Hand-over note after the customer visit

The customer is a small sheet-metal and machining workshop. It sells underwater gear by catalogue to dive shops and charter boats, whose crews cull reef fish and want to do it by video from the deck. They need a tethered fishing ROV with a tilting spear launcher, 100 a year. Their tumbler takes nothing longer than 300 mm, and everything is assembled by hand.

What it must do:
- Work at 30 m in salt water, sealed to IP68. It must lie level at rest and float up if the power fails.
- Run ahead at 0.5 m/s, rise, dive and turn on the spot.
- Shoot a 7 mm speargun shaft with at least 30 J and keep it on a line. The muzzle also carries up to 0.3 kg of point and sight.
- Tilt the launcher through at least 7 degrees without pitching the vehicle. The pilot must see the muzzle and the spear's flight, also in poor light.
- Never fire by one mistake: a lock that the deck crew works by hand, separate arm and fire commands, and no shot out of the water. If the link drops, thrusters and release must be dead within 1 s.

What it must fit:
- A crate of 800 x 500 x 450 mm inside, with no spear point fitted. Ready to dive it may weigh 12 kg.
- The customer's surface console, which has the stop button and main fuse and gives 48 V and 500 W continuous.
- Their tether, whose two cores carry both supply and data. It ends in a two-pole waterproof plug of the 21 mm class and breaks at 890 N. Crews haul on it when the vehicle snags, so the frame should survive that pull.

One person lifts it from the water with its catch; allow 200 N on whatever they hold. A thruster, lamp or camera must be replaceable with hand tools and without opening the main electronics.

# The design

I start with the loads. Water at 30 m presses with 0.3 MPa. The tether can pull 890 N and the lifting hand 200 N. The spear needs 30 J, and in an 800 mm crate I can give it a stroke of about 255 mm, so the launcher must hold back roughly 250 N until it is told to let go. Everything else follows from 500 W and 12 kg.

**A frame that everything bolts to**

A faired body would slip through the water better, but it needs tunnels for upright thrusters and hides every unit behind a skin. A welded tube frame needs a jig and a bracket for each unit. I choose two upright side plates of 2 mm stainless 304, 245 mm apart, because one laser program then places nearly every hole. A folded cross plate, two 6 mm tie rods, the launcher's M8 pivot rod and the handle join them. Aluminium plates would be lighter, but would corrode against the stainless fittings. The plates are 572 mm long, too long for the tumbler, so the polisher brushes a 0.3 mm break onto their edges. The smaller stainless sheet parts are tumbled.

The tether pulls through a bridle with 500 mm legs, one to an eye at each plate's rear corner. Each leg carries 890 / 2 / 0.97 = 459 N. From there the tether runs slack to its plug.

**Lift that survives 30 m**

A hollow moulded float is the obvious choice, and it fails. Its flat back spans 134 mm with a 3 mm wall; at only 3 m that makes 0.03 x 134² / (2 x 3²) = 30 MPa, more than HDPE bears. So the rotationally moulded shell becomes a mould for rigid foam, which stands 1 MPa. About 4.3 litres at 100 kg/m³ lift some 4.0 kg. The room under the foam floods, which keeps the lift high. A slab on top would cover the upright thrusters and the launcher, so the floats hang outside the plates. Four stainless weights of about 0.15 kg sit low in slots and set the trim.

**The dry parts**

A flat-sided box 120 mm wide with 2 mm walls would see 0.3 x 120² / (2 x 2²) = 540 MPa. A turned aluminium tube of 122 mm with the same wall buckles only at about 3.3 MPa, and I give it 3 mm. It lies across the frame between two caps, each with two O-rings squeezed by 20 %. Its 130 mm ends pass through a 132 mm opening in the plate. Acetal hatches hold it there and keep its aluminium off the stainless plates. The 48 to 12 V converter sits beside the tray's leg, which spreads its heat over the left cap. I estimate its base at no more than 54 K above the water.

The camera has a clear acrylic tube of its own under the cross plate and looks 15 degrees up. The muzzle's front end never stands more than about 47 degrees above its lens; the cross plate cuts the view at 52. A spot and a flood lamp sit at each front corner.

**Thrust within 500 W**

Six thrusters would allow sideways motion, but at 8 A and 12 V they want 576 W. Four at 8 A take 384 W, which with the other loads leaves almost nothing for the tether. So the two that push ahead get 8 A each, and the two upright ones, which blow down between camera tube and hull, are held at 4 A: 288 W in all. A 500 rpm/V motor gives 0.019 N m per ampere, so 8 A makes 0.15 N m against the 0.14 N m that the propeller takes at about 17 N of thrust. At 4 A an upright one gives about 9 N. Taking the whole front, 0.444 x 0.389 m, as a blunt body, drag at 0.5 m/s is about 27 N against 34 N from the rear pair.

Four hundred ducts a year justify an injection mould, which asks for 1 degree of draft and slides for vents and foot. Propellers, muzzle block, breech and sear are printed in nylon powder, since I need no more than 200 of any one of them a year.

**Holding 250 N and letting go with 5 N**

A gas gun with a 12 mm piston needs 250 / 113 = 2.2 MPa and stays charged in the locker. Latex bands stay slack until they are drawn for a dive, so I use two.

A pin pulled straight out from under 250 N drags with 100 N at a friction of 0.4. A latch with levers of 8 and 61 mm brings the force down to 33 N, but a sliding catch still wants 13 N. I therefore stand the latch's foot on a small ball bearing at the top of a sear, 1 degree past centre. Swinging it takes 2.5 N, plus 0.8 N for the return spring. A potted pull solenoid starts with 5 N.

A safety pin passes through its plunger, and a plug on its lead must be in place to arm it. The controller wants two commands and a depth reading that proves water.

A spear that misses at 15 m/s carries 20 J. Shock cord of 1 N/mm catches it with about 200 N.

**Tilting the launcher**

If the 1.24 kg of launcher, spear and payload all hung at the muzzle, 456 mm from the pivot, they would make 5.5 N m. A servo directly on the pivot would need that; mine is rated at 1.2 N m and peaks at 3.5. Through a 22 mm crank and a push rod with at least 210 mm of lever it sees 0.58 N m. With 45 degrees of crank each way the launcher goes from 1.7 degrees nose up to 6.1 down. At its lowest the crank rests on a rubber buffer.

The pivot rod is my tightest piece. Recoil may peak at 420 N. With free ends that means 420 x 245 / 4 = 26 N m, or 970 MPa at the thread's root. Nut plates screwed to the side plates clamp both ends. Fully rigid, they would halve it to 485 MPa; I estimate 510 from bending alone. A4-80 yields at 600 MPa, and with the nuts' preload added the rod isn't shown to stay below that.

**Leads, assembly and service**

Every lead into the hull ends in a potted plug on one of its caps. On each cap every use has its own number of poles; only the two thruster leads of a side are alike. A thruster, a side's pair of lamps or the camera tube thus comes off with the hull shut.

Assembly starts on the left plate with cross plate, tie rods and launcher; the right plate closes the frame. The camera tube goes in from below and the hull from the side. Thrusters, handle, lamps and floats follow, then trim, plugs and bands. For hull service, the right plugs, hatch and cap come off and the tube slides away from the tray.

**Check against the brief**

- Size: met, 697 x 444 x 389 mm over spear, float screws and handle.
- Mass: open. I estimate 9.3 kg before trim, 9.9 with it; all pieces, screws and leads added up come nearer 10.7 kg. That leaves 12 - 10.7 = 1.3 kg for the rear cross-piece, the thicker axle and the foam that lifts them. The first one is to be weighed.
- 30 m and IP68: hull, camera tube and foam have the strength: the hull caps' 4 mm floors see 1.24 x 0.3 x 48² / 4² = 54 MPa, which even tripled at the port holes stays under the 240 MPa of 6061-T6, and the acrylic buckles only near 4 MPa. Their seals are to be pressure tested, and so are servo, lamps, arming plug and tether plug, which are sold as waterproof without a depth figure.
- Salt water: open. 304 and A2 screws pit in it, and the solenoid's can and plunger, both of 430, are wet and may rust fast. Frame and screws must change to 316 and A4, and can and plunger to a coated or more resistant magnetic steel.
- Level and floating up: 5.9 N to spare at the surface, an estimated 4.2 N at 30 m; to be worked out again from the weighed mass, as 0.8 kg more could cost up to 7.8 N and sink it, and tested in a tank. If lift is lacking, the foam must reach lower. The upright thrusters work against it when they dive, with less than the 18 N that they push up. With 0.3 kg at the muzzle, one weight on each side must come off and the other move aft. If the crew forgets, it hangs nose down but still rises, with 4.2 - 0.3 x 9.81 = 1.3 N at 30 m. For this the foam reaches 5 mm lower than the bare vehicle needs: without those 0.35 litres only 1.2 N would stand against the 2.9 N at the muzzle, and it could sink.
- Movement and 0.5 m/s: to be tested. Nothing controls pitch, and full thrust may tip it by about 20 degrees. If it does, the rear pair must move to the height at which the drag acts.
- Spear: a straight-line estimate stores 250 x 0.255 / 2 = 32 J, and latex nearer 38 J. The energy at the muzzle is to be tested; under 30 J, stronger bands must follow, with latch and axle sized for them. The shaft is tied to a line, but cord, knots and crimps aren't shown to hold 200 N and need a pull test.
- Tilt: met, 7.8 degrees. View: by geometry the muzzle's front end stays about 5 degrees clear of the cross plate's edge at the worst tilt, but water bends the view, so this is to be tested. Four lamps light the spear's way, but the muzzle lies over 50 degrees off their axes; if it stays dark, one on each side must be turned toward it.
- Firing safety: pin and arming plug are drawn. The two commands, the water reading and the link cut-off at 0.5 s rest on the controller's program, which isn't in the model, and are to be tested.
- Supply: to be tested on the customer's tether. With all four thrusters at 8 A and every other load but the release at its limit, the vehicle would take about 490 W, and to lose only the last 10 W, 30 m of tether would need 11 mm² cores. With the upright thrusters' speed controllers set to 4 A it takes 490 - 2 x 4 x 12 = 394 W, at some cost in thrust up and down. The release adds 36 W for 0.3 s, or some 40 W before the converter. That leaves 500 - 434 = 66 W for the tether: 0.6 ohm out and back at 10.4 A, or 30 m of 1.8 mm² cores. If the tether measures more, the upright pair must be set lower still. Data shares the two cores through a modem.
- Handle: 200 N puts about 29 MPa in the tube's crown; its flattened ends are to be pull tested.
- Tether pull: missed when hauled sideways, else to be tested. The eyes bear 459 N easily, at 459 / (9 x 2) = 26 MPa against the 205 MPa at which 304 yields, but a sideways haul on one leg can bend a plate's corner. A folded cross-piece, sized for 890 N sideways on one leg, must brace the plates from the rear corners forward to the pivot rod, clear of the jets and of the thrusters' way out; a mere tie would let both corners bend together. The foam must lift its weight too.
- Replacing units: met, with hand tools and the hull shut. The two lamps of a side share a potted splice and are changed together. The splice's screw lies behind the float and the upright thruster's upper screw at its very edge, so the float has to come off first.

**What may crack, sink or bend**

The pivot rod remains above its thread's fatigue limit. It must be checked for cracks beside the launcher's nuts and at the nut plates at each service. A break could leave a loaded launcher loose, so a thicker axle, still to be sized against yield under preload and against fatigue, must replace it; sleeve, bushes, nut plates and the foam's pockets for the end nuts grow with it, and the foam must lift the added weight too.

The rear cross-piece, the thicker axle and the change of steels aren't in the model that follows yet. All three hold up the release.

design.py (build123d, millimetres) builds the pieces and their assembly, and ends with product, the parts list, where each made piece names the folder of its shop programs. Its other words: bodies: what moves as one, the first standing still; joins: how the copies of a body hold; joints: a tree, each at 0 in the pose drawn; after: joints that move first; holds_by: the pair that keeps a setting, or hand, or load; stops: copies that meet at the end of a range; loops: pins that close a linkage; cables: drawn only; order: each copy with the way it comes from, and how far; show: about six seconds of the product at work; comes_out: pulls right out; slack: loose by nature, but captive; along: threaded on before the wire is fixed; in_place: wound, tied or threaded where it sits; yearly: how many are made in a year; spec: the ratings, loads, sizes and flows of such a product; drives: what moves each axis; tools: tool points with their payload; balances: it walks, flies, swims or balances. Part 1 of 4:

FILE: design.py
"""Tethered fishing ROV: open stainless frame, two floats, four thrusters, a tilting spear launcher. The bow is toward -y."""

import functools
import math

from build123d import *


SIDES = (-1, 1)  # left, right
CLEAR = {3: 3.4, 4: 4.5, 5: 5.5, 8: 8.5}  # clearance holes
UP = (Align.CENTER, Align.CENTER, Align.MIN)
DOWN = (Align.CENTER, Align.CENTER, Align.MAX)
TAP_DRILL = {3: 2.5, 4: 3.3, 5: 4.2, 8: 6.8, 10: 8.5}
PITCHES = {3: 0.5, 4: 0.7, 5: 0.8, 8: 1.25, 10: 1.5, 12: 1, 14: 2}
CHIP_ROOM, EDGE = 2, 0.5  # drilled beyond a blind thread; usual chamfer

# Frame; places on the side plates are (y, z)
SHEET = 2
BEND = 2 * SHEET  # every bend has an inside radius of one thickness
INNER = 122.5
OUTER = INNER + SHEET
PLATE_FRONT, PLATE_TOP = -270, 270
EDGE_BREAK = 0.3  # brushed onto the side plates' outline, windows and slots, on both faces
TAB_LOW, TAB_HIGH, TAB_EDGE, TAB_R = 135, 207, 75, 20
TAB_FACE, TAB_ROOT = PLATE_FRONT - BEND, PLATE_FRONT + SHEET / 2  # the tab's edges run straight on past the bend to its root
LEAD_SLOT = 3.5  # a lamp's lead is laid into its hole from the tab's edge
PLATE_CORNERS = [(-262, 125, 6), (-256, 0, 14), (228, 0, 20), (298, 100, 20), (298, 198, 14), (228, PLATE_TOP, 20), (-150, PLATE_TOP, 20)]  # y, z, radius
SLOT_H = 14
PLATE_SLOTS = [(-150, -75, 245), (-40, 6, 245), (44, 116, 245), (-170, -75, 208), (-60, 6, 208), (44, 108, 208), (122, 204, 208)]  # from y, to y, z
FOOT_SLOTS, FOOT_SLOT_Z, FOOT_SLOT_H = [(-234, -200), (-84, -32), (170, 224)], 14, 6  # from y, to y; the middle and rear ones take the trim weights
WINDOW_R, THROAT_R = 8, 3
PLATE_WINDOWS = [
    [(-244, 48), (-172, 48), (-172, 125), (-197, 150), (-248, 150)],
    [(-252, 162), (-204, 162), (-204, 198), (-252, 198)],
    [(-124, 126), (-44, 126), (-44, 186), (-150, 186)],
    [(-76, 28), (-28, 28), (-10, 18), (40, 18), (40, 186), (-2, 186), (-2, 108), (-76, 108)],
    [(60, 160), (186, 160), (186, 186), (60, 186)],
    [(200, 166), (258, 166), (258, 196), (200, 196)],
    [(-160, 18), (-132, 18), (-132, 86), (-160, 86)],
    [(178, 32), (229, 32), (256, 76), (256, 132), (178, 132)],
]
ANCHOR, ANCHOR_D = (282, 186), 9  # the eye in each plate for a leg of the tether's bridle
TETHER_PULL, BRIDLE_L = 890, 500  # the tether's strength of 90 kgf; the bridle is of floating rope and belongs to the tether
TIE_RODS, TIE_D, TIE_THREAD, TIE_CHAMFER = [(-195, 29), (269, 110)], 6, 10, 0.3
PIVOT, PIVOT_ROD_L = (132.5, 231), 280
NUT_PLATE_D, NUT_PLATE_W, NUT_PLATE_T, NUT_PLATE_ARM = 18, 10, 4, 40  # on each end of the pivot rod, behind the float
CROSS_Y, CROSS_W, CROSS_TOP, CROSS_LEG, CROSS_SCREW_Z, CROSS_SCREW_Y = -120, 80, 112, 21, 99, 28
CROSS_WINDOW = (8, 102, 42, 6)  # from x, to x, width, corner radius
SERVO_DRAIN = (34, 26, 4)  # opening under the servo
# Four weights level the bare vehicle from the middle slots. With 0.3 kg at the muzzle, one on each side comes off and the other moves to the rear slot
TRIM_D, TRIM_L, TRIM_THREAD, TRIM_Y = 25, 38.5, 12, (-76, -50)

# Handle
HANDLE_Y, HANDLE_Z, HANDLE_D, HANDLE_WALL = 25, 259, 15, 1
HANDLE_R = INNER - HANDLE_D / 2
HANDLE_LEG, HANDLE_FLAT, HANDLE_HOLES = 26, 24, (6, 17)  # pressed ends, which stop above the floats' middle studs
GRIP_D, GRIP_BORE, GRIP_SHORT, GRIP_WELT = 30, 14, 14, 3  # the foam stops so many degrees short of each end of the bow; its sleeve is sewn along the inside

# Floats: X outward from the back, Y along, Z up
FLOAT_Y, FLOAT_Z, FLOAT_STRAIGHT, FLOAT_HALF, FLOAT_WALL = 11, 218, 170, 70, 3
RIM_W, RIM_H, RIM_BLEND, CROWN_FROM = 4.5, 2, 2.5, 9
CROWN_R, CROWN_ANGLE, CHEEK_R = 130, 12, 60
FLOAT_DEPTH = CROWN_FROM + (CROWN_R - CHEEK_R) * math.sin(math.radians(CROWN_ANGLE)) + CHEEK_R
SHOULDER_X, SHOULDER_Z, SHOULDER_HALF, SHOULDER_R = 60, 66, 148, 9
SIDE_PAD_X, SIDE_PAD_Z, SIDE_PAD_FROM, SIDE_PAD_TO, SIDE_PAD_R, PAD_SLOPE, PAD_ROOT = 89, 14, 27, 144, 6, 40, 11
NOSE_FROM, NOSE_HALF, NOSE_FLARE, NOSE_FLOOR, NOSE_R, NOSE_FILLET = 11, 12, 7, 228, 78, 4  # the groove keeps over three walls from the back
HATCHWAYS, HATCHWAY_H, HATCHWAY_R = [(-194, -6), (34, 194)], 129, 28  # from y, to y: the open back, by which the foam is cast and the room under it floods
FOAM_LOW, FOAM_SLOPE = {-1: -10.5, 1: -7}, 6.2  # the foam's underside at mid-length, left and right; it lies deeper at the bow. The lowest 5 mm carry 0.3 kg at the muzzle if no trim weight comes off
FOAM_SHRINK, FOAM_SKIN = 0.15, 0.3  # it draws away from the wall as it sets, and is kept by the shell's shape; the coat that seals it all round
NUT_POCKET, VENT_D, VENT_SCREW = (22, 15), 4.2, (5.5, 13)  # room for the pivot rod's nut; the mould's vent, and the screw that shuts it
STUD_YS, STUD_D, STUD_L, STUD_FLANGE_D, STUD_FLANGE = (-211, HANDLE_Y - FLOAT_Y, 211), 14, 25, 28, 3
STUD_CHAMFER, RELIEF_D, RELIEF_W = 1.3, 11.4, 3  # M14 and its relief
STUD_PILOT_D, STUD_COLLAR_D, STUD_COLLAR, STUD_PLAY, STUD_SLIDES = 8, 17, 3.7, 0.4, (2, 4)  # the middle and rear studs slide in slots as the float warms
FLOAT_WASHER, VENT_WASHER = (STUD_COLLAR_D, STUD_FLANGE_D, 2), (6.6, 22, 2)
BOLT_PAD_D, BOLT_PAD_X, BOLT_PAD_ROOT = 26, 88, 8

# Electronics hull
HULL_Y, HULL_Z, HULL_D, HULL_BORE, BELL_D, BELL_L, BELL_TAPER = 100, 80, 122, 116, 130, 14, 8
CAP_FLANGE, CAP_PLUG, CAP_FLOOR, CAP_POCKET = 8, 20, 4, 96
PRY_D, PRY_DEPTH, PRY_LAND = 14, 3, 1  # two notches in each cap's flange take a blade that levers it out; they stop short of the plug
HULL_HALF = OUTER - CAP_FLANGE
HULL_SEAT, HULL_SEAT_L, SEAT_PLAY = 118, 84, 0.25  # seal bore, which runs on to a thicker ring in the middle; the play leaves room for the anodising and for acetal to swell
HULL_LEAD_IN, CAM_LEAD_IN, PLUG_LEAD = (4, 1.5), (3, 1.1), (1, 0.5)  # length and depth; each tube's mouth is wider than its fitted O-rings
HULL_RING, HULL_ROOT, HULL_GROOVE, HULL_GROOVES = (112, 3.5), 112.4, 4.6, (7, 14.5)  # O-ring bore and cord; grooves from the flange
HULL_SCREW_PCD, HULL_WINDOW, PORT_PCD, PORT_D = 104, 84, 58, 10.2  # six M10 ports
PORT_ANGLES, PORT_RING, PORT_GROOVE, PORT_SHANK, PORT_HEX = (30, 90, 150, 210, 270, 330), (11, 1.8), 1.4, 20, 6
THRUSTER_PORTS = (330, 210)  # rear and upright
SOCKET_D, SOCKET_NOSE, PLUG_THREAD = 12, 10, 9  # dry-mate subsea bulkhead sockets with an M10 x 1.5 shank and flying leads
PLUG_L, PLUG_SLEEVE, PLUG_BODY, PLUG_TAIL_D = 50, (18, 20), (14, 38), 8  # their potted plugs: locking sleeve and body (diameter, end), strain relief
PLUG_SEAT = PORT_HEX + SOCKET_NOSE - PLUG_THREAD
HULL_WAY, HATCH_W, HATCH_T, HATCH_R, HATCH_PCD, HATCH_BAY = BELL_D + 2, 120, 5, 8, 146, (51, 90)  # the hull slides out through either plate and touches neither
VALVE_X, VALVE_DOWN, VALVE_FLAT, VALVE_SPOT, VALVE_SHANK = 19, 10, 60.2, 22, 10  # relief valve in the hull's front
CAP_TAP, TRAY_SCREW_PCD, TRAY_SCREW_ANGLES = 9, 103, (200, 270, 340)

# Inside the hull, from its centre. The converter sits next to the tray's leg, which lies in heat paste on half the rim of the left cap.
# Even with all four thrusters at 8 A, 40 W from the converter and 12 W from the speed controllers warm the converter's base by 54 K over the water
TRAY_TOP, TRAY_T, TRAY_W, TRAY_END = 6, 4, 110, 80
TRAY_START = CAP_FLANGE + CAP_PLUG - OUTER
TRAY_UNDER = TRAY_TOP - TRAY_T
SIGNAL_X, PASS_Y, SUPPLY_X, FEED_X = (-2, 56), 43, -58, -40
TRAY_PASSES = [*((x, way * PASS_Y) for x in SIGNAL_X for way in SIDES), (SUPPLY_X, PASS_Y), (FEED_X, -PASS_Y)]
GROMMET_BORE, GROMMET_HOLE, GROMMET_D, GROMMET_LIP = 5, 8, 11, 1.5
CONVERTER, CONVERTER_X, CONVERTER_HOLES = (58, 61, 13), -57, (48, 51)  # half brick
ESC, ESC_X, ESC_Y, ESC_HOLES = (34, 20, 22), (4, 52), 25, (-12, 12)
MOTOR_PLUG, MOTOR_PLUG_NOSE, MOTOR_PLUG_TIGHT = (13, 5.5, 10), (11, 4, 5), 0.04  # MR30 plug on a thruster socket's flying lead
LEG_GROMMET = (14, 18, 20)  # bore, hole and lip; that plug passes through it
MODEM, MODEM_X, MODEM_HOLES, MODEM_LUG = (36, 36, 30), -58, 44, (9, 3)
BOARD, BOARD_X, BOARD_HOLES, BOARD_HOLE_D, STANDOFF_H, STANDOFF_D = (100, 70, 1.6), 28, (92, 62), 3.2, 10, 4.2
BOARD_Z = TRAY_UNDER + STANDOFF_H
RELEASE_SOCKET, PEG_OUT, PEG_D = (43, 19), 2.2, 3  # the Micro-Fit socket's peg

# Camera tube under the cross plate
CAM_Y, CAM_Z, CAM_D, CAM_BORE, CAM_HALF = -106, 62, 80, 70, 86
CAM_TILT = 15  # the camera looks up, and so has the muzzle and the spear's whole flight in view
CAM_CAP_D, CAM_NECK_D, CAM_NECK, CAM_PLUG, CAM_POCKET, CAM_FLOOR = 86, 46, 14, 16, 40, 16
CAM_SEAT, CAM_SEAT_L = 73, 17  # cleans up in a cast tube whose bore is 1 mm off
CAM_RING, CAM_ROOT, CAM_GROOVE, CAM_GROOVES = (69, 2.5), 69, 3.3, (5.5, 11)
CAM_CAP_L = INNER - CAM_HALF
CAM_SCREW_Z, CAM_PORT, CAM_FLAT, CAM_TAP = 16, 25.5, 41, 10
MOUNT_W, MOUNT_WEB, MOUNT_TOE, MOUNT_L, MOUNT_SCREW_Z = 58.5, 12, 8, 90, 24.5
SHADE_D, SHADE_WALL, SHADE_WINDOW = 68, 1.2, (64, 40)  # black liner against reflections
CAMERA, CAMERA_HOLES, COMPASS, COMPASS_X = (32, 32, 18), 22, (25, 25, 6), 42  # the compass lies on the right, away from the servo

# Thrusters: Z along the jet from the inlet, X toward the foot
THRUSTER_X, REAR_Y, REAR_Z, UPRIGHT_Y, UPRIGHT_Z = 69, 200, 150, -20, 163
DUCT_L, DUCT_BORE, DUCT_LIP_D, DUCT_D = 74, 67, 73, 76
THROAT_Z, DRAFT = 5, math.tan(math.radians(1))
VENT_W, VENT_L, VENT_Z, VENT_PITCH, VENTS = 16, 33, 46.5, 66, 5
HUB_D, HUB_L, NOSE_L, VANE_T, STRUT_W = 36, 12, 12, 2, 10
HUB_WALL, NOSE_SEAT, NOSE_BORE, LEAD_WAY = 3, 0, 6.4, 4.6
FOOT_W, FOOT_FROM, FOOT_TO, FOOT_SCREWS = 12, 12, 40, (18, 34)
LEAD_BOSS_D, LEAD_BOSS_X, LEAD_FLARE = 9, 41, 0.5
FOOT_X = INNER - THRUSTER_X
MOTOR_D, MOTOR_L, MOTOR_SEAT, MOTOR_PCD, MOTOR_LEAD, SHAFT_D = 28, 38.5, 4, 20, 4, 4
STATOR_L, BEARING, BEARING_TIGHT = 30, (4, 9, 4), 0.005
PROP_HUB_D, PROP_FROM, PROP_END, PROP_SCREW_X, PROP_PITCH, BLADE_Z = 33, 10, 3.5, 8, 52, 28
BLADE = [(15, 14, 2.4), (20, 19, 2), (25, 22, 1.7), (29, 19, 1.4), (31.5, 12.5, 1.3), (32.8, 5, 1.2)]  # radius, chord, thickness
PROP_ANGLES = (20, 20, 55, 10)

# Launcher, from the pivot: Y along the rail, Z up from it
PITCH = 2  # nose down
RAIL_W, RAIL_H, RAIL_WALL, RAIL_TOP, RAIL_FRONT, RAIL_REAR = 25, 40, 1.5, 27, -392, 154
RAIL_MID = RAIL_TOP - RAIL_H / 2
ACCESS_D, RAIL_SLOT, RAIL_SLOT_Y = 7, 12, 128  # holes in the rail's floor for the driver; the way of latch and sear through its roof
BUSH_D, BUSH_TIGHT, BUSH_BORE, BUSH_L, BUSH_FLANGE_D, BUSH_FLANGE = 13, 0.08, 10.2, 8, 16, 1.5  # pressed into the rail
SLEEVE_D, SLEEVE_BORE, SLEEVE_CHAMFER = 10, 8.2, 0.3
BUSH_FACE = RAIL_W / 2 + BUSH_FLANGE + 0.25
CROSS_BOLT, CROSS_BOLT_L, MUZZLE_BOLT, BREECH_BOLT = (-306, -5), 72, (-378, 5), (146, -4.5)
SPACER_D, SPACER_WALL, SPACER_HOLE, SPACER_L = 6, 0.8, 6.2, 23.9  # carries the cross bolt's clamp across the rail
TRACK_W, TRACK_H, TRACK_SLOT, TRACK_DEPTH, TRACK_FRONT, TRACK_REAR, TRACK_SCREWS = 12, 6, 5.5, 2, -420, 40, (-345, -160, 25)
SPEAR_D, SPEAR_TAIL, SPEAR_TIP, SPEAR_STEP, SPEAR_NOTCHES = 7, 95, -494, 10, (-10, -45)
SPEAR_Z = RAIL_TOP + TRACK_H + math.sqrt(SPEAR_D**2 - TRACK_SLOT**2) / 2 + 0.05
NOTCH_Z, NOTCH_W, CATCH_Y, CATCH_W = SPEAR_Z + 1.45, 5.2, 74.6, 6.5  # the latch bears on the rear wall of the last notch
CATCH_RAKE = 10  # that wall and the latch's tooth lean back, so that friction can't hold the freed latch shut
FIN_Y, FIN_Z, FIN_T, FIN_D, FIN_EYE = 44, SPEAR_Z + 6.5, 2, 8, 4.2  # the cord's eye on the spear
NOTCH_RAMP, FIN_SLOPE = 20, 25  # length and angle: the slack wishbone rides out of its notch and over the fin
BREECH_FRONT, BREECH_REAR, BREECH_W, BREECH_TOP = 57, 160, 20, 49
BREECH_SPIGOT, BREECH_FLOOR, BREECH_SLOT, PRINT_PLAY = 25, 2.7, 69, 0.2  # the spigot is forked for the sear
COVER_W, COVER_TOP, COVER_FRONT, COVER_SCREWS, COVER_SCREW_Z = 26, 52, 53, (63, 138, 155), 44
COVER_SCREW, COVER_PILOT = (2.9, 9.5), 2.2
# The bands' pull opens the latch, whose foot stands on the sear's roller with 250 N x 8 / 61 = 33 N. That force runs down the sear to its pin, and none of it bears on the plunger.
# To swing the sear takes 2.5 N at a friction of 0.4 and 0.8 N for the return spring, of the 5 N with which the solenoid starts
LATCH_PIN, LATCH_PIN_D, LATCH_BORE, LATCH_T, LATCH_HUB, LATCH_SWING = (83, 44.2), 4, 4.1, 4, 4.4, 16
TOOTH_W, TOOTH_Z, LATCH_ARM, LATCH_BED = 2.5, 36.9, 6.4, (24, 46)  # the open latch's arm lies on a bed in the breech, from and to so far behind its pin
SOLE_TOE, SOLE_HEEL, SOLE_OVER = 3.5, 1.5, 1  # the sole before and behind the roller; it slopes so that the load holds the sear 1 degree past centre
SEAR_PIN, SEAR_PIN_D, SEAR_PIN_L, SEAR_R, SEAR_LEAN, SEAR_SWING = (133.5, -6.5), 3, 20, 36, 14, 9
SEAR_W, SEAR_CHEEK, SEAR_ARM, SEAR_BRIDGE, SEAR_SLOT = 10.6, 2, 7, 11, (-0.4, 2.1)  # the slot's ends lie so far above the plunger's axis
SEAR_FORK, SEAR_ROOF, SEAR_PLAY = (138, 143), 33.5, 0.3  # the back of the spigot's fork at pin and top; the roof of the roller's pocket
STOP_LEAN, STOP_LAND = 30, 1  # the pocket's front wall stops the sear past centre, and reaches so far below where they touch
ROLLER, ROLLER_RACE, CROSS_PIN_L = (3, 7, 3), 4.3, 10  # a 683 ball bearing
RESET_GAP, RESET_W, RESET_Z = 3.1, 4, 34  # the spear's tail, pushed home, shuts the latch by this lobe
CAN_D, CAN_Z, CAN_END, CAN_CAP, CAN_NOSE_D, CAN_NOSE, CAN_PCD = 25, 18, 202, (26, 4), 8, 4, 16
PLUNGER_D, PLUNGER_TIP, PLUNGER_L, PLUNGER_STROKE, PLUNGER_PIN_Y, PLUNGER_PIN_D = 6, 139, 40, 4, 142, 2
SAFETY_Y, SAFETY_D, SAFETY_L, SAFETY_DROOP = 166, 3, 31, 58  # a pin through the can and the plunger
SAFETY_TAB, SAFETY_TAB_W, SAFETY_TAB_AFT = [(-4, 1), (22, 1), (22, 14), (13, 14), (7, 9), (-4, 9)], 14, 10  # its outline: along the tab, and out from the can
SAFETY_EYE, SAFETY_EYE_D = (15, 5), 2.5  # for the lanyard
MUZZLE_FRONT, MUZZLE_TOP, WING_T, SPIGOT_L = -456, 31, 19, 26
WING = [(18.5, RAIL_FRONT), (18.5, -403), (50, -422), (50, -448), (40, -448), (40, MUZZLE_FRONT)]
HORN_X, HORN_W, POST_X, POST_Y, POST_H = 50, 7, 16, -450, 8
TROUGH_W, TROUGH_L, TROUGH_Z, SIGHT = 25, 28, -3, (30, 10, 20, 14)  # sight holder: x, z, outside, bore
WING_RIB, RIB_H = [(8, -395), (17, -395), (17, -404), (42, -419), (20, -434), (8, -424)], 2.5
FLUTE, FLUTE_AT, FLUTE_PITCH, FLUTE_ANGLE, TIP_UNDER = (9, 1.4, 0.8), (28.5, -418.5), 5, 40, 18
HORN_R, HORN_EDGE, KEEL_W, KEEL_R, POST_D, POST_HEAD, POST_RIB = 8, 2.5, 46, 16, 5, (8, 2.5), (12, 2.5)
TROUGH_FLARE, TROUGH_DIMPLE, TROUGH_DIMPLE_AT = (15, 10), (8, 2), (-448, 15)  # radius and length of its mouth; a round pocket in each wall
KEEL_POCKET, KEEL_POCKET_Y, KEEL_ROOF = (22, 25, 4), -410, 20  # cored from below
BAND_HOLES, BAND_D, BAND_SEAT, BAND_WEB = [(34, 23.5), (45, 23.5)], 8, -430, 6  # a screw deep in the hole draws a band's plug against the web from behind
BAND_PLUG_D, BAND_SHANK, BAND_THREAD, BAND_NECK, BAND_BEAD_D = 8, 17, 8, (4.5, 9), 7.5  # neck and bead stand 16 mm free behind the wing
BAND_PLUG_L = BAND_SHANK + BAND_NECK[1] + 0.9 * BAND_BEAD_D
# Two latex bands, 12 mm x 110, are rigged before a dive and drawn to 3.3 times their length: 250 N and 38 J, which send the spear off at 20 m/s
BAND_PULL, BAND_FREE_D, BAND_DRAWN_D, BAND_STROKE, BAND_END = 250, 12, 6.6, 255, (10, -39, 31.5)
BAND_SLEEVE, LASHING, LASHING_AT = (13.8, 32), (9, 11.4, 5), 2.5  # the rubber over the bead, and the twine that chokes it into the neck

# Tilt servo and its linkage
SERVO, SERVO_X, SERVO_Y, SERVO_Z = (58, 33, 52), -59.5, -118, 137
SERVO_HOLES = (44, 20)
SERVO_COVER, SERVO_PAD, SERVO_SCREWS, SERVO_HEAD = 2.5, (18, 30, 1.5), (25, 44), (4, 1.2)
SERVO_BOSS, SPLINE_D, SPLINE_FLATS, CRANK, CRANK_T, CRANK_ANGLE, EYE_D = 1.5, 8, 6, 22, 4, 48, 12
SPLINE_L, SPLINE_PLAY = CRANK_T - 0.4, 0.15
LINK_BUSH_D, LINK_BUSH_L, LINK_FLANGE_D, LINK_FLANGE, LINK_HOLE, LINK_W = 6, 2.5, 9, 3, 6.3, 6
LINK_BORE, LINK_CHAMFER, CRANK_WASHER = 4.1, 0.2, (3.2, 9, 1)
CRANK_X = SERVO_X + SERVO[0] / 2 + SERVO_BOSS
LINK_X = CRANK_X + CRANK_T + LINK_FLANGE + LINK_BUSH_L / 2
SERVO_SWING = 45
BUFFER, BUFFER_D, BUFFER_H, BUFFER_STUD = (-25, -94), 15, 20, 10  # the crank comes to rest on it, 15 degrees before the servo's own stop

# Lamps and fittings
LAMP_X, SPOT_Z, SPOT_D, SPOT_L, SPOT_STEM = 100, 193, 27, 17, 22
INSULATOR_BORE, INSULATOR_D, INSULATOR_T, INSULATOR_COLLAR_D, INSULATOR_COLLAR, INSULATOR_HOLE = 10.3, 20, 1, 12, 0.8, 12.3  # M10 nylon shoulder washers
FLOOD, FLOOD_Z, FLOOD_EAR_X, FLOOD_EAR_Z = (46, 31, 14), 151, 14.5, 20
SPLICE, SPLICE_D, SPLICE_L, LUG = (-185, 178), 11, 38, 12
JOINT, JOINT_D, JOINT_L, JOINT_SLOPE = (-56, 256), 19, 18, 40
JOINT_HOLES = (0, 14)  # two M4 screws along its lug
TETHER_PLUG, TETHER_SLOPE = (-103, -163, 287), 12
ARMING_PLUG, ARMING_WAY, ARMING_L, ARMING_SPLIT, ARMING_NOSE = (-33, 264, 225), (-22, -38, -12), 47, 15, (10, 10)
TAIL_KNOT, LINE_KNOT, CRIMPS, CRIMP_L = (5.7, FIN_Y, FIN_Z), (22, -408, 41), [(24, -375, 30), (26.5, -38, -4)], 20
WRAP, WRAP_R, WRAP_TURNS = [(108.5, -68, 127), (112.5, -47, 164)], 7, 11
CORD_TAIL, LEAD_TIE, LEAD_TIE_R = (34, -423, 38), [(50, -1, -2.2), (54, -1, -2.2)], 7.6
COIL_X, COIL_Z, COIL_R, COIL_FRONT, COIL_REAR, COIL_TURNS = 24.5, 13, 7.5, -282, -110, 20


def at(origin, z=(0, 0, 1), x=None):
    """The place at origin whose Z points along z."""
    return Location(Plane(origin=origin, x_dir=x, z_dir=z))


def polar(radius, angle):
    return radius * math.cos(math.radians(angle)), radius * math.sin(math.radians(angle))


def grid(size, centre=(0, 0)):
    return [(centre[0] + a * size[0] / 2, centre[1] + b * size[1] / 2) for a in SIDES for b in SIDES]


def turned(points):
    """A body of revolution about Z from its half section (radius, z)."""
    with BuildPart() as part:
        with BuildSketch(Plane.XZ):
            Polygon(*points, align=None)
        revolve(axis=Axis.Z)
    return part.part


def bend_section(way, t=SHEET):
    """A right-angle bend that leaves a sheet lying on y = 0 at x = 0 toward way, and rises."""
    with BuildSketch() as quarter:
        with Locations((0, 2 * t)):
            Circle(2 * t)
            Circle(t, mode=Mode.SUBTRACT)
        with Locations((way * t, t)):
            Rectangle(2 * t, 2 * t, mode=Mode.INTERSECT)
    return quarter.sketch


def tapped(x, y, d, depth):
    """A blind tapped hole down from z = 0: the thread, then the tap drill and its point."""
    core = TAP_DRILL[d] / 2
    return Pos(x, y) * turned([(0, 0), (d / 2, 0), (d / 2, -depth), (core, -depth), (core, -depth - CHIP_ROOM), (0, -depth - CHIP_ROOM - 0.6 * core)])


LAUNCHER = Pos(0, *PIVOT) * Rot(PITCH, 0, 0)
CRANK_PIN = Vector(LINK_X, SERVO_Y, SERVO_Z) + Vector(0, *polar(CRANK, CRANK_ANGLE))
BOLT_PIN = (LAUNCHER * Pos(LINK_X, *CROSS_BOLT)).position
LINK_L = (BOLT_PIN - CRANK_PIN).length
ROLLER_AT = Vector(SEAR_PIN) + Vector(polar(SEAR_R, 90 - SEAR_LEAN))
TOE, HEEL = (ROLLER_AT + Vector(along, ROLLER[1] / 2).rotate(Axis.Z, -SEAR_LEAN - SOLE_OVER) for along in (-SOLE_TOE, SOLE_HEEL))
LATCH_R = (HEEL - Vector(LATCH_PIN)).length
HULL_SCREWS = [polar(HULL_SCREW_PCD / 2, 45 + 90 * k) for k in range(4)]
TRAY_SCREWS = [polar(TRAY_SCREW_PCD / 2, angle) for angle in TRAY_SCREW_ANGLES]
LEG_SCREWS = [polar(way * MOUNT_SCREW_Z, 90 - CAM_TILT) for way in SIDES]
CAN_SCREWS = [polar(way * CAN_PCD / 2, 30) for way in SIDES]
HATCH_SCREWS = [polar(HATCH_PCD / 2, 45 + 90 * k) for k in range(4)]
HATCH_PLACES = [(HULL_Y + y, HULL_Z + z) for y, z in HATCH_SCREWS]
HANDLE_SCREWS = [(HANDLE_Y, HANDLE_Z - HANDLE_LEG + up) for up in HANDLE_HOLES]
NUT_PLATE_HOLES = [(way * NUT_PLATE_ARM, 0) for way in SIDES]
NUT_PLATE_SCREWS = [(PIVOT[0] + y, PIVOT[1] + z) for y, z in NUT_PLATE_HOLES]
CROSS_SCREWS = [(CROSS_Y + way * CROSS_SCREW_Y, CROSS_SCREW_Z) for way in SIDES]
CAMERA_SCREWS = [(CAM_Y, CAM_Z + way * CAM_SCREW_Z) for way in SIDES]
THRUSTER_SCREWS = [(REAR_Y + z, REAR_Z) for z in FOOT_SCREWS] + [(UPRIGHT_Y, UPRIGHT_Z - z) for z in FOOT_SCREWS]
SPLICE_SCREW = (SPLICE[0], SPLICE[1] - (SPLICE_D + LUG) / 2)
JOINT_SCREWS = [tuple(Vector(JOINT) + Vector(along, -(JOINT_D + LUG) / 2).rotate(Axis.Z, -JOINT_SLOPE))[:2] for along in JOINT_HOLES]
TAB_HOLES = [(LAMP_X, SPOT_Z, INSULATOR_HOLE), (LAMP_X, FLOOD_Z, 6), *((LAMP_X + way * FLOOD_EAR_X, FLOOD_Z + FLOOD_EAR_Z, CLEAR[3]) for way in SIDES)]


# ---------------------------------------------------------------- frame
def plate_sketch():
    """The flat part of a side plate in (y, z)."""
    holes = {
        CLEAR[3]: [*TIE_RODS, SPLICE_SCREW],
        CLEAR[4]: [*HATCH_PLACES, *CROSS_SCREWS, *CAMERA_SCREWS, *THRUSTER_SCREWS, *JOINT_SCREWS],
        CLEAR[5]: HANDLE_SCREWS,
        CLEAR[8]: [PIVOT],
        STUD_COLLAR_D + STUD_PLAY: [(FLOAT_Y + STUD_YS[0], FLOAT_Z)],
        ANCHOR_D: [ANCHOR],
        HULL_WAY: [(HULL_Y, HULL_Z)],
    }
    with BuildSketch() as plate:
        Polygon((TAB_ROOT, TAB_HIGH), (PLATE_FRONT, TAB_HIGH), (PLATE_FRONT, TAB_LOW), (TAB_ROOT, TAB_LOW), *(corner[:2] for corner in PLATE_CORNERS), align=None)
        for y, z, radius in PLATE_CORNERS:
            fillet(plate.vertices().sort_by_distance((y, z, 0))[0], radius)
        for corners in PLATE_WINDOWS:
            with BuildSketch(mode=Mode.SUBTRACT) as window:
                Polygon(*corners, align=None)
                fillet(window.vertices(), WINDOW_R)
        for start, end, z, width in [*((*slot, SLOT_H) for slot in PLATE_SLOTS), *((*slot, FOOT_SLOT_Z, FOOT_SLOT_H) for slot in FOOT_SLOTS)]:
            with Locations(((start + end) / 2, z)):
                SlotOverall(end - start, width, mode=Mode.SUBTRACT)
        for y, slide in zip(STUD_YS[1:], STUD_SLIDES):
            with Locations((FLOAT_Y + y, FLOAT_Z)):
                SlotCenterToCenter(2 * slide, STUD_COLLAR_D + STUD_PLAY, mode=Mode.SUBTRACT)
        for d, places in holes.items():
            with Locations(*places):
                Circle(d / 2, mode=Mode.SUBTRACT)
        # the hull's way opens into the window before it, where the relief valve passes
        fillet(plate.vertices().sort_by_distance((HULL_Y - HULL_WAY / 2, HULL_Z, 0))[:2], THROAT_R)
    return plate.sketch


def tab_sketch():
    """The lamp tab in (distance inward from the plate's outer face, z)."""
    with BuildSketch() as tab:
        with Locations((BEND, TAB_LOW)):
            Rectangle(OUTER - TAB_EDGE - BEND, TAB_HIGH - TAB_LOW, align=Align.MIN)
        low, high = tab.vertices().group_by(Axis.X)[-1].sort_by(Axis.Y)
        fillet(high, TAB_R)
        fillet(tab.vertices().sort_by_distance(low)[0], BEND)
        for x, z, d in TAB_HOLES:
            with Locations((OUTER - x, z)):
                Circle(d / 2, mode=Mode.SUBTRACT)
        for z, toward in ((SPOT_Z, Align.MIN), (FLOOD_Z, Align.MAX)):
            with Locations((OUTER - LAMP_X, z)):
                Rectangle(LEAD_SLOT, TAB_HIGH - TAB_LOW, align=(Align.CENTER, toward), mode=Mode.SUBTRACT)
    return tab.sketch


def make_left_plate():
    flat, tab, corner = plate_sketch(), tab_sketch(), bend_section(-1)
    with BuildPart() as plate:
        extrude(flat, SHEET, dir=(0, 0, 1))
        extrude(Plane((PLATE_FRONT, TAB_HIGH, 0), (1, 0, 0), (0, -1, 0)) * corner, TAB_HIGH - TAB_LOW, dir=(0, -1, 0))
        extrude(Plane((TAB_FACE + SHEET, 0, 0), (0, 0, 1), (-1, 0, 0)) * tab, SHEET, dir=(-1, 0, 0))
        # the edge break runs round the faces that are wider than the sheet is thick
        skins = plate.faces().filter_by(lambda face: 2 * face.area / face.outer_wire().length > SHEET)
        bend_lines = plate.edges().filter_by(Axis.Y).filter_by(lambda edge: math.isclose(edge.length, TAB_HIGH - TAB_LOW))
        chamfer([edge for edge in skins.edges() if not edge.is_closed and edge not in bend_lines], EDGE_BREAK)
        with Locations(*NUT_PLATE_SCREWS):
            Hole(3 / 2)  # M3
    return plate.part


def make_right_plate():
    left = make_left_plate()
    with BuildPart() as plate:
        mirror(left, Plane.XY.offset(SHEET / 2))
    return plate.part


def cross_sketch():
    """The top of the cross plate, between its bends."""
    start, end, width, radius = CROSS_WINDOW
    with BuildSketch() as top:
        Rectangle(2 * (INNER - BEND), CROSS_W)
        with Locations(((start + end) / 2, 0)):
            RectangleRounded(end - start, width, radius, mode=Mode.SUBTRACT)
        with Locations((SERVO_X, SERVO_Y - CROSS_Y)):
            RectangleRounded(*SERVO_DRAIN, mode=Mode.SUBTRACT)
        with Locations(*grid(SERVO_HOLES, (SERVO_X, SERVO_Y - CROSS_Y))):
            Circle(CLEAR[3] / 2, mode=Mode.SUBTRACT)
        with Locations((BUFFER[0], BUFFER[1] - CROSS_Y)):
            Circle(CLEAR[4] / 2, mode=Mode.SUBTRACT)
    return top.sketch


def leg_sketch():
    return strip(CROSS_LEG, CROSS_W, [(CROSS_TOP - z, y - CROSS_Y, CLEAR[4]) for y, z in CROSS_SCREWS])


def make_cross_plate():
    top, flat, corner = cross_sketch(), leg_sketch(), bend_section(1)
    with BuildPart() as plate:
        with BuildPart() as leg:
            extrude(Plane((INNER - BEND, 0, 0), (1, 0, 0), (0, 1, 0)) * corner, CROSS_W / 2, both=True)
            extrude(Plane((INNER, 0, 0), (0, 0, -1), (1, 0, 0)) * flat, SHEET, dir=(-1, 0, 0))
        mirror(leg.part, Plane.YZ)
        extrude(top, SHEET, dir=(0, 0, -1))
    return plate.part


def hatch_sketch():
    with BuildSketch() as hatch:
        RectangleRounded(HATCH_W, HATCH_W, HATCH_R)
        Circle(HULL_WINDOW / 2, mode=Mode.SUBTRACT)
        waist, radius = HATCH_BAY
        with PolarLocations(waist + radius, 4):
            Circle(radius, mode=Mode.SUBTRACT)
        with Locations(*HULL_SCREWS, *HATCH_SCREWS):
            Circle(CLEAR[4] / 2, mode=Mode.SUBTRACT)
    return hatch.sketch


def make_hatch():
    """Holds a hull cap and insulates it from the stainless frame. With the right plugs and hatch off, its cap and then the tube slide out and leave the tray bare."""
    flat = hatch_sketch()
    with BuildPart() as hatch:
        extrude(flat, HATCH_T)
    return hatch.part


def make_trim_weight():
    hole = tapped(0, 0, 5, TRIM_THREAD)
    with BuildPart() as weight:
        Cylinder(TRIM_D / 2, TRIM_L, align=DOWN)
        chamfer(weight.edges().group_by(Axis.Z)[-1], EDGE)
        add(hole, mode=Mode.SUBTRACT)
    return weight.part


def make_tie_rod():
    hole = tapped(0, 0, 3, TIE_THREAD)
    with BuildPart() as rod:
        Cylinder(TIE_D / 2, 2 * INNER)
        chamfer(rod.edges().filter_by(GeomType.CIRCLE), TIE_CHAMFER)
        with Locations(at((0, 0, INNER)), at((0, 0, -INNER), (0, 0, -1))):
            add(hole, mode=Mode.SUBTRACT)
    return rod.part


def nut_plate_sketch():
    with BuildSketch() as plate:
        Circle(NUT_PLATE_D / 2)
        SlotCenterToCenter(2 * NUT_PLATE_ARM, NUT_PLATE_W)
        fillet(plate.vertices().sort_by_distance((0, 0, 0))[:4], NUT_PLATE_W)
    return plate.sketch


def make_nut_plate():
    """Runs onto the pivot rod and is screwed to the side plate. The end nut is jammed against it with 8 N m, so that the rod's end neither tilts nor slides under the recoil."""
    flat = nut_plate_sketch()
    with BuildPart() as plate:
        extrude(flat, NUT_PLATE_T)
        Hole(8 / 2)  # M8
        with Locations(*NUT_PLATE_HOLES):
            Hole(CLEAR[3] / 2)
    return plate.part


def on_bow(angle):
    """The plane across the handle's tube, so many degrees up its bow."""
    return Plane(Rot(0, -angle, 0) * Pos(HANDLE_R, 0))


def make_handle():
    """A stainless tube bowed through 180 degrees, with both ends pressed flat toward the plates."""
    flat_w, flat_t = math.pi * (HANDLE_D - HANDLE_WALL) / 2 + HANDLE_WALL, 2 * HANDLE_WALL
    flat_top = HANDLE_FLAT - HANDLE_LEG
    round_from = math.degrees((flat_top + 1.2 * HANDLE_D) / HANDLE_R)
    with BuildPart() as handle:
        with BuildPart() as leg:
            for wall, mode in ((0, Mode.ADD), (HANDLE_WALL, Mode.SUBTRACT)):
                with BuildSketch(Plane((INNER - flat_t / 2, 0, flat_top))):
                    SlotOverall(flat_w - 2 * wall, max(flat_t - 2 * wall, 0.1), rotation=90)
                with BuildSketch(on_bow(round_from)):
                    SlotOverall(HANDLE_D - 2 * wall + 0.02, HANDLE_D - 2 * wall, rotation=90)
                loft(mode=mode)
            with BuildSketch(Plane((INNER - flat_t / 2, 0, flat_top))):
                SlotOverall(flat_w, flat_t, rotation=90)
            extrude(amount=-HANDLE_FLAT)
            with Locations(*(at((INNER, 0, up - HANDLE_LEG), (1, 0, 0)) for up in HANDLE_HOLES)):
                Hole(CLEAR[5] / 2, flat_t)
        mirror(leg.part, Plane.YZ)
        with BuildSketch(on_bow(round_from)):
            Circle(HANDLE_D / 2)
            Circle(HANDLE_D / 2 - HANDLE_WALL, mode=Mode.SUBTRACT)
        revolve(axis=Axis((0, 0, 0), (0, -1, 0)), revolution_arc=180 - 2 * round_from)
    return handle.part


def make_grip():
    with BuildPart() as grip:
        with BuildSketch(on_bow(GRIP_SHORT)):
            Circle(GRIP_D / 2)
            with Locations((EDGE - GRIP_D / 2, 0)):
                Circle(GRIP_WELT / 2)
            Circle(GRIP_BORE / 2, mode=Mode.SUBTRACT)
        revolve(axis=Axis((0, 0, 0), (0, -1, 0)), revolution_arc=180 - 2 * GRIP_SHORT)
    return grip.part


# ---------------------------------------------------------------- floats
def capsule(section, straight):
    """A section in (x, z) drawn along Y and swept round at both ends."""
    with BuildPart() as body:
        with BuildSketch(Plane.XZ.offset(-straight)):
            add(section)
            split(bisect_by=Plane.XZ, keep=Keep.BOTTOM)
        end = revolve(axis=Axis((0, straight, 0), (-1, 0, 0)), revolution_arc=180)
        add(end, rotation=(180, 0, 0))
        extrude(Plane.XZ * section, straight, both=True)
    return body.part


def nose_groove(inset):
    """What the groove round the float's nose takes away: it is deepest where the nose curves round and fades along the side."""
    centre, floor, mouth = (FLOAT_DEPTH + 1 - NOSE_R, NOSE_R - NOSE_FLOOR), NOSE_R - inset, NOSE_R + FLOAT_HALF / 2
    half = NOSE_HALF + inset
    with BuildPart() as groove:
        with BuildSketch(Plane((*centre, 0), (1, 0, 0), (0, -1, 0))) as section:
            Polygon((floor, -half), (mouth, -half - NOSE_FLARE), (mouth, half + NOSE_FLARE), (floor, half), align=None)
            fillet(section.vertices().group_by(Axis.X)[0], NOSE_FILLET + inset)
        revolve(axis=Axis((*centre, 0), (0, 0, -1)), revolution_arc=90)
        split(bisect_by=Plane.YZ.offset(NOSE_FROM - inset))
        fillet(groove.faces().sort_by(Axis.X)[0].edges().sort_by(Axis.Y)[1:], NOSE_FILLET / 2 + inset)
    return groove.part


@functools.cache
def float_body(inset=0):
    """The float's skin, or the room that lies inset inside it."""
    half, rim, bead = FLOAT_HALF - inset, RIM_W - inset / 6, RIM_H - inset / 3
    back = [(inset, 0), (inset, half + bead), (rim, half + bead), (rim + RIM_BLEND, half)]
    knee = Vector(CROWN_FROM, FLOAT_HALF - CROWN_R) + Vector(polar(CROWN_R - inset, 90 - CROWN_ANGLE))
    tip = (FLOAT_DEPTH - inset, knee.Y - (CHEEK_R - inset) * math.cos(math.radians(CROWN_ANGLE)))
    with BuildSketch() as section:
        with BuildLine():
            Polyline(*back, (CROWN_FROM, half))
            RadiusArc((CROWN_FROM, half), knee, CROWN_R - inset)
            RadiusArc(knee, tip, CHEEK_R - inset)
            Line(tip, (tip[0], 0))
            mirror(about=Plane.XZ)
        make_face()
    skin, nose = capsule(section.sketch, FLOAT_STRAIGHT), nose_groove(inset)
    with BuildPart() as body:
        add(skin)
        with BuildPart() as shoulder:
            with Locations((SHOULDER_X - inset, 0, 0)):
                Box(SHOULDER_X - 2 * SHOULDER_R, 2 * (SHOULDER_HALF - inset), 2 * (SHOULDER_Z - inset), align=(Align.MAX, Align.CENTER, Align.CENTER))
            fillet(shoulder.edges().filter_by(lambda edge: edge.center().X > 2 * SHOULDER_R), SHOULDER_R - inset)
        less = inset * math.tan(math.radians(45 - PAD_SLOPE / 2))
        with BuildSketch(Plane.YZ.offset(SIDE_PAD_X - inset)):
            with Locations(*((way * (SIDE_PAD_FROM + SIDE_PAD_TO) / 2, 0) for way in SIDES)):
                RectangleRounded(SIDE_PAD_TO - SIDE_PAD_FROM - 2 * less, 2 * (SIDE_PAD_Z - less), SIDE_PAD_R - less)
        extrude(amount=-PAD_ROOT, taper=-PAD_SLOPE)
        with Locations(at((BOLT_PAD_X - inset, 0, 0), (1, 0, 0))):
            Cone(BOLT_PAD_D / 2 - less + BOLT_PAD_ROOT, BOLT_PAD_D / 2 - less, BOLT_PAD_ROOT, align=DOWN)
        add(nose, mode=Mode.SUBTRACT)
    return body.part


def make_float():
    """The foam's shell and mould. Shut and full of air it would crush within 3 m, and lift 4 kg more than the vehicle weighs."""
    skin, room = float_body(), float_body(FLOAT_WALL)
    with BuildPart() as shell:
        add(skin)
        add(room, mode=Mode.SUBTRACT)
        with Locations(at((BOLT_PAD_X, 0, 0), (1, 0, 0))):
            Hole(VENT_D / 2, 2 * FLOAT_WALL)
        with BuildSketch(Plane.YZ):
            for start, end in HATCHWAYS:
                with Locations(((start + end) / 2, 0)):
                    RectangleRounded(end - start, HATCHWAY_H, HATCHWAY_R)
            with Locations(*((y, 0) for y in STUD_YS)):
                Circle((STUD_PILOT_D + STUD_PLAY / 2) / 2)
        extrude(amount=FLOAT_WALL, mode=Mode.SUBTRACT)
    return shell.part

@functools.cache
def make_foam(side, inset=FOAM_SKIN):
    """Gives the lift, high up. It is cast in the float, against a lid in each hatchway whose shelf moulds the underside.
    The weighed charge is a tenth more than would fill this room, so that the mould sets the volume, and the scales the mass."""
    room, (lean, rise) = float_body(FLOAT_WALL + FOAM_SHRINK + inset), polar(1, 90 + FOAM_SLOPE)
    with BuildPart() as foam:
        add(room)
        split(bisect_by=Plane((0, 0, side * FOAM_LOW[side]), z_dir=(0, lean, side * rise)).offset(inset))
        with Locations(at((0, PIVOT[0] - FLOAT_Y, side * (PIVOT[1] - FLOAT_Z)), (1, 0, 0))):
            Cylinder(NUT_POCKET[0] / 2 + inset, NUT_POCKET[1] + inset, align=UP, mode=Mode.SUBTRACT)
        with Locations(at((BOLT_PAD_X, 0, 0), (1, 0, 0))):
            Cylinder(VENT_SCREW[0] / 2, VENT_SCREW[1], align=DOWN, mode=Mode.SUBTRACT)
    return foam.part


def make_foam_skin(side):
    """Keeps the water off the foam. It is brushed into the waxed float and onto the lids before the pour, and bonds to the foam and round the vent screw."""
    casting, foam = make_foam(side, 0), make_foam(side)
    with BuildPart() as skin:
        add(casting)
        add(foam, mode=Mode.SUBTRACT)
    return skin.part


def make_float_stud():
    """Spin-welded to the float's back by its flange, about its pilot. The plate bears on the collar, and the nut stops on it and squeezes only a rubber washer."""
    with BuildPart() as stud:
        Cylinder(STUD_D / 2, STUD_L, align=UP)
        chamfer(stud.edges().group_by(Axis.Z)[-1], STUD_CHAMFER)
        Cylinder(STUD_COLLAR_D / 2, STUD_COLLAR, align=UP)
        Cylinder(STUD_FLANGE_D / 2, STUD_FLANGE, align=DOWN)
        Cylinder(STUD_PILOT_D / 2, STUD_FLANGE + FLOAT_WALL, align=DOWN)
        with BuildSketch(Plane.XY.offset(STUD_COLLAR)):
            Circle(STUD_D / 2)
            Circle(RELIEF_D / 2, mode=Mode.SUBTRACT)
        extrude(amount=RELIEF_W, mode=Mode.SUBTRACT)
    return stud.part


# ---------------------------------------------------------------- hull and camera tube
def seat_profile(end, lead_in, seat, length, bore):
    """A tube's seal bore from its mouth at z = end: lead-in, seat, and the slope to the raw bore."""
    return [(seat / 2 + lead_in[1], end), (seat / 2, end - lead_in[0]), (seat / 2, end - length), (bore / 2, end - length - (seat - bore))]


VALVE_PORT = at((VALVE_FLAT, 0, VALVE_X), (1, 0, 0), (0, 1, 0))


def make_hull_tube():
    with BuildPart() as tube:
        with BuildSketch(Plane.XZ):
            Polygon(
                (HULL_BORE / 2, 0), (HULL_D / 2, 0), (HULL_D / 2, HULL_HALF - BELL_L - BELL_TAPER), (BELL_D / 2, HULL_HALF - BELL_L),
                (BELL_D / 2, HULL_HALF - EDGE), (BELL_D / 2 - EDGE, HULL_HALF), *seat_profile(HULL_HALF, HULL_LEAD_IN, HULL_SEAT, HULL_SEAT_L, HULL_BORE), align=None,
            )
            mirror(about=Plane.XZ)
        revolve(axis=Axis.Z)
        with Locations(VALVE_PORT):
            Cylinder(VALVE_SPOT / 2, 2, align=UP, mode=Mode.SUBTRACT)
            Hole(PORT_D / 2, 5)
    return tube.part


def plug_profile(top, length, d, root, width, grooves):
    """The side of a plug with its O-ring grooves, down from its flange at z = top."""
    points = [(d / 2, top)]
    for middle in grooves:
        points += [(d / 2, top - middle + width / 2), (root / 2, top - middle + width / 2), (root / 2, top - middle - width / 2), (d / 2, top - middle - width / 2)]
    return [*points, (d / 2, top - length + PLUG_LEAD[0]), (d / 2 - PLUG_LEAD[1], top - length)]


def pry_places(seat, angle):
    """The centres of a cap's two notches."""
    return [polar(way * (seat / 2 + PRY_LAND + PRY_D / 2), angle) for way in SIDES]


HULL_NOTCHES, CAM_NOTCHES = pry_places(HULL_SEAT, 0), pry_places(CAM_SEAT, 90)


def make_hull_cap():
    end = -CAP_FLANGE - CAP_PLUG
    plug = plug_profile(-CAP_FLANGE, CAP_PLUG, HULL_SEAT - SEAT_PLAY, HULL_ROOT, HULL_GROOVE, HULL_GROOVES)
    body = turned([(0, 0), (BELL_D / 2 - EDGE, 0), (BELL_D / 2, -EDGE), (BELL_D / 2, -CAP_FLANGE), *plug, (CAP_POCKET / 2, end), (CAP_POCKET / 2, -CAP_FLOOR), (0, -CAP_FLOOR)])
    outside = [tapped(x, y, 4, CAP_TAP) for x, y in HULL_SCREWS]
    inside = [at((x, y, end), (0, 0, -1)) * tapped(0, 0, 3, CAP_TAP) for x, y in TRAY_SCREWS]
    with BuildPart() as cap:
        add(body)
        with Locations(*(polar(PORT_PCD / 2, angle) for angle in PORT_ANGLES)):
            Hole(PORT_D / 2)
        add(outside + inside, mode=Mode.SUBTRACT)
        with Locations(*((x, y, -CAP_FLANGE) for x, y in HULL_NOTCHES)):
            Cylinder(PRY_D / 2, PRY_DEPTH, align=UP, mode=Mode.SUBTRACT)
    return cap.part


def make_camera_tube():
    with BuildPart() as tube:
        with BuildSketch(Plane.XZ):
            Polygon((CAM_BORE / 2, 0), (CAM_D / 2, 0), (CAM_D / 2, CAM_HALF), *seat_profile(CAM_HALF, CAM_LEAD_IN, CAM_SEAT, CAM_SEAT_L, CAM_BORE), align=None)
            mirror(about=Plane.XZ)
        revolve(axis=Axis.Z)
    return tube.part


def make_camera_cap():
    end = -CAM_CAP_L - CAM_PLUG
    plug = plug_profile(-CAM_CAP_L, CAM_PLUG, CAM_SEAT - SEAT_PLAY, CAM_ROOT, CAM_GROOVE, CAM_GROOVES)
    body = turned([
        (0, 0), (CAM_NECK_D / 2 - EDGE, 0), (CAM_NECK_D / 2, -EDGE), (CAM_NECK_D / 2, -CAM_NECK), (CAM_CAP_D / 2 - 2 * EDGE, -CAM_NECK), (CAM_CAP_D / 2, -CAM_NECK - 2 * EDGE),
        (CAM_CAP_D / 2, -CAM_CAP_L), *plug, (CAM_POCKET / 2, end), (CAM_POCKET / 2, -CAM_FLOOR), (0, -CAM_FLOOR),
    ])
    outside = [tapped(0, way * CAM_SCREW_Z, 4, CAM_TAP) for way in SIDES]
    inside = [at((x, y, end), (0, 0, -1)) * tapped(0, 0, 3, CAP_TAP) for x, y in LEG_SCREWS]
    with BuildPart() as cap:
        add(body)
        add(outside + inside, mode=Mode.SUBTRACT)
        with Locations(*((x, y, -CAM_CAP_L) for x, y in CAM_NOTCHES)):
            Cylinder(PRY_D / 2, PRY_DEPTH, align=UP, mode=Mode.SUBTRACT)
        with Locations(at((CAM_FLAT, 0, -CAM_PORT), (1, 0, 0))):
            Box(CAM_CAP_D, CAM_CAP_D, 10, align=UP, mode=Mode.SUBTRACT)
            Hole(10 / 2, CAM_FLAT - CAM_POCKET / 4)  # M10
    return cap.part


def angle_plate(web, leg, t=SHEET):
    """An angle of sheet: the web lies on z = 0 from the bend on, the leg rises with its back on x = 0."""
    corner, width = bend_section(-1, t), web.bounding_box().size.Y
    with BuildPart() as angle:
        extrude(web, t, dir=(0, 0, 1))
        extrude(Plane((2 * t, 0, 0), (1, 0, 0), (0, -1, 0)) * corner, width / 2, both=True)
        extrude(Plane((0, 0, 0), (0, 0, 1), (-1, 0, 0)) * leg, t, dir=(1, 0, 0))
    return angle.part


def strip(end, width, holes, t=SHEET):
    """A flat of an angle from the bend to end, with holes (x, y, diameter)."""
    with BuildSketch() as flat:
        with Locations((2 * t, 0)):
            Rectangle(end - 2 * t, width, align=(Align.MIN, Align.CENTER))
        fillet(flat.vertices().group_by(Axis.X)[-1], t)
        for x, y, d in holes:
            with Locations((x, y)):
                Circle(d / 2, mode=Mode.SUBTRACT)
    return flat.sketch


CONVERTER_SCREWS = grid(CONVERTER_HOLES, (CONVERTER_X, 0))
MODEM_SCREWS = [(MODEM_X + way * MODEM_HOLES / 2, 0) for way in SIDES]
ESC_SCREWS = [(x + out, way * ESC_Y) for way in (1, -1) for x in ESC_X for out in ESC_HOLES]
BOARD_SCREWS = grid(BOARD_HOLES, (BOARD_X, 0))
MOUNT_SCREWS = [(0, way * CAMERA_HOLES / 2) for way in SIDES] + [(-COMPASS_X, way * COMPASS[0] / 3) for way in SIDES]  # the mount's x runs to the left
MOUNT_START = CAM_HALF - CAM_PLUG
TRAY_WAYS = [polar(PORT_PCD / 2, angle) for angle in THRUSTER_PORTS]
TRAY_HOLES = [  # drilled after bending: place, direction, diameter
    *(((x - TRAY_START, -y, 0), (0, 0, 1), d) for places, d in ((CONVERTER_SCREWS + ESC_SCREWS, CLEAR[3]), (BOARD_SCREWS + MODEM_SCREWS, STANDOFF_D)) for x, y in places),
    *(((0, y, TRAY_TOP - z), (1, 0, 0), d) for places, d in ((TRAY_SCREWS, CLEAR[3]), (TRAY_WAYS, LEG_GROMMET[1])) for y, z in places),
]


def tray_flats():
    """The web, and the leg: a half disc that spreads the heat over the cap's rim. The left thrusters' flying leads pass through it with their plugs on."""
    web = strip(TRAY_END - TRAY_START, TRAY_W, [(x - TRAY_START, -y, GROMMET_HOLE) for x, y in TRAY_PASSES], TRAY_T)
    with BuildSketch() as leg:
        with Locations((2 * TRAY_T, 0)):
            Circle(TRAY_W / 2)
        split(bisect_by=Plane.YZ.offset(2 * TRAY_T))
    return web, leg.sketch


def make_tray():
    angle = angle_plate(*tray_flats(), TRAY_T)
    with BuildPart() as tray:
        add(angle)
        for place, way, d in TRAY_HOLES:
            with Locations(at(place, way)):
                Hole(d / 2, TRAY_T)
    return tray.part


def mount_flats():
    web = strip(MOUNT_L, MOUNT_W, [(MOUNT_START + x, z, CLEAR[3]) for x, z in MOUNT_SCREWS])
    return web, strip(MOUNT_WEB + SHEET + MOUNT_TOE, MOUNT_W, [(MOUNT_WEB + SHEET, way * MOUNT_SCREW_Z, CLEAR[3]) for way in SIDES] + [(MOUNT_WEB + SHEET, 0, GROMMET_HOLE)])


def make_camera_mount():
    return angle_plate(*mount_flats())


def make_camera_shade():
    """Lines the clear tube without touching it: it slides onto the camera mount, whose edges run between its ribs."""
    outer = SHADE_D / 2
    with BuildPart() as shade:
        for way in SIDES:
            with BuildSketch():
                with Locations(*((MOUNT_WEB + SHEET / 2 + way * (SHEET / 2 + 1), edge * (MOUNT_W / 2 + 1)) for edge in SIDES)):
                    Rectangle(1.5, 9)
                Circle(outer - SHADE_WALL / 2, mode=Mode.INTERSECT)
            extrude(amount=MOUNT_START - BEND - 1, both=True)
        with BuildSketch():
            Circle(outer)
            Circle(outer - SHADE_WALL, mode=Mode.SUBTRACT)
        extrude(amount=MOUNT_START - 0.3, both=True)
        with BuildSketch(Plane.YZ):
            RectangleRounded(*SHADE_WINDOW[::-1], 10)
        extrude(amount=-CAM_D, mode=Mode.SUBTRACT)
    return shade.part


def make_control_board():
    with BuildPart() as board:
        with BuildSketch():
            Rectangle(*BOARD[:2])
            with Locations(*grid(BOARD_HOLES)):
                Circle(BOARD_HOLE_D / 2, mode=Mode.SUBTRACT)
            with Locations((RELEASE_SOCKET[0] + PEG_OUT, RELEASE_SOCKET[1])):
                Circle(PEG_D / 2, mode=Mode.SUBTRACT)
        extrude(amount=BOARD[2])
    return board.part


# ---------------------------------------------------------------- thrusters
MOTOR_SCREWS = [polar(MOTOR_PCD / 2, angle) for angle in (60, 180, 300)]
VENT_ANGLES = [180 + (k - (VENTS - 1) / 2) * VENT_PITCH for k in range(VENTS)]
DUCT_THROAT = [(DUCT_BORE / 2 + DRAFT * THROAT_Z, 0), (DUCT_BORE / 2, THROAT_Z), (DUCT_BORE / 2 + DRAFT * (DUCT_L - THROAT_Z), DUCT_L)]
LEAD_Z = MOTOR_SEAT + MOTOR_LEAD


def radial(angle, radius, z):
    """A plane that faces outward from the duct's axis, with its x along that axis."""
    return Plane((*polar(radius, angle), z), (0, 0, 1), (*polar(1, angle), 0))
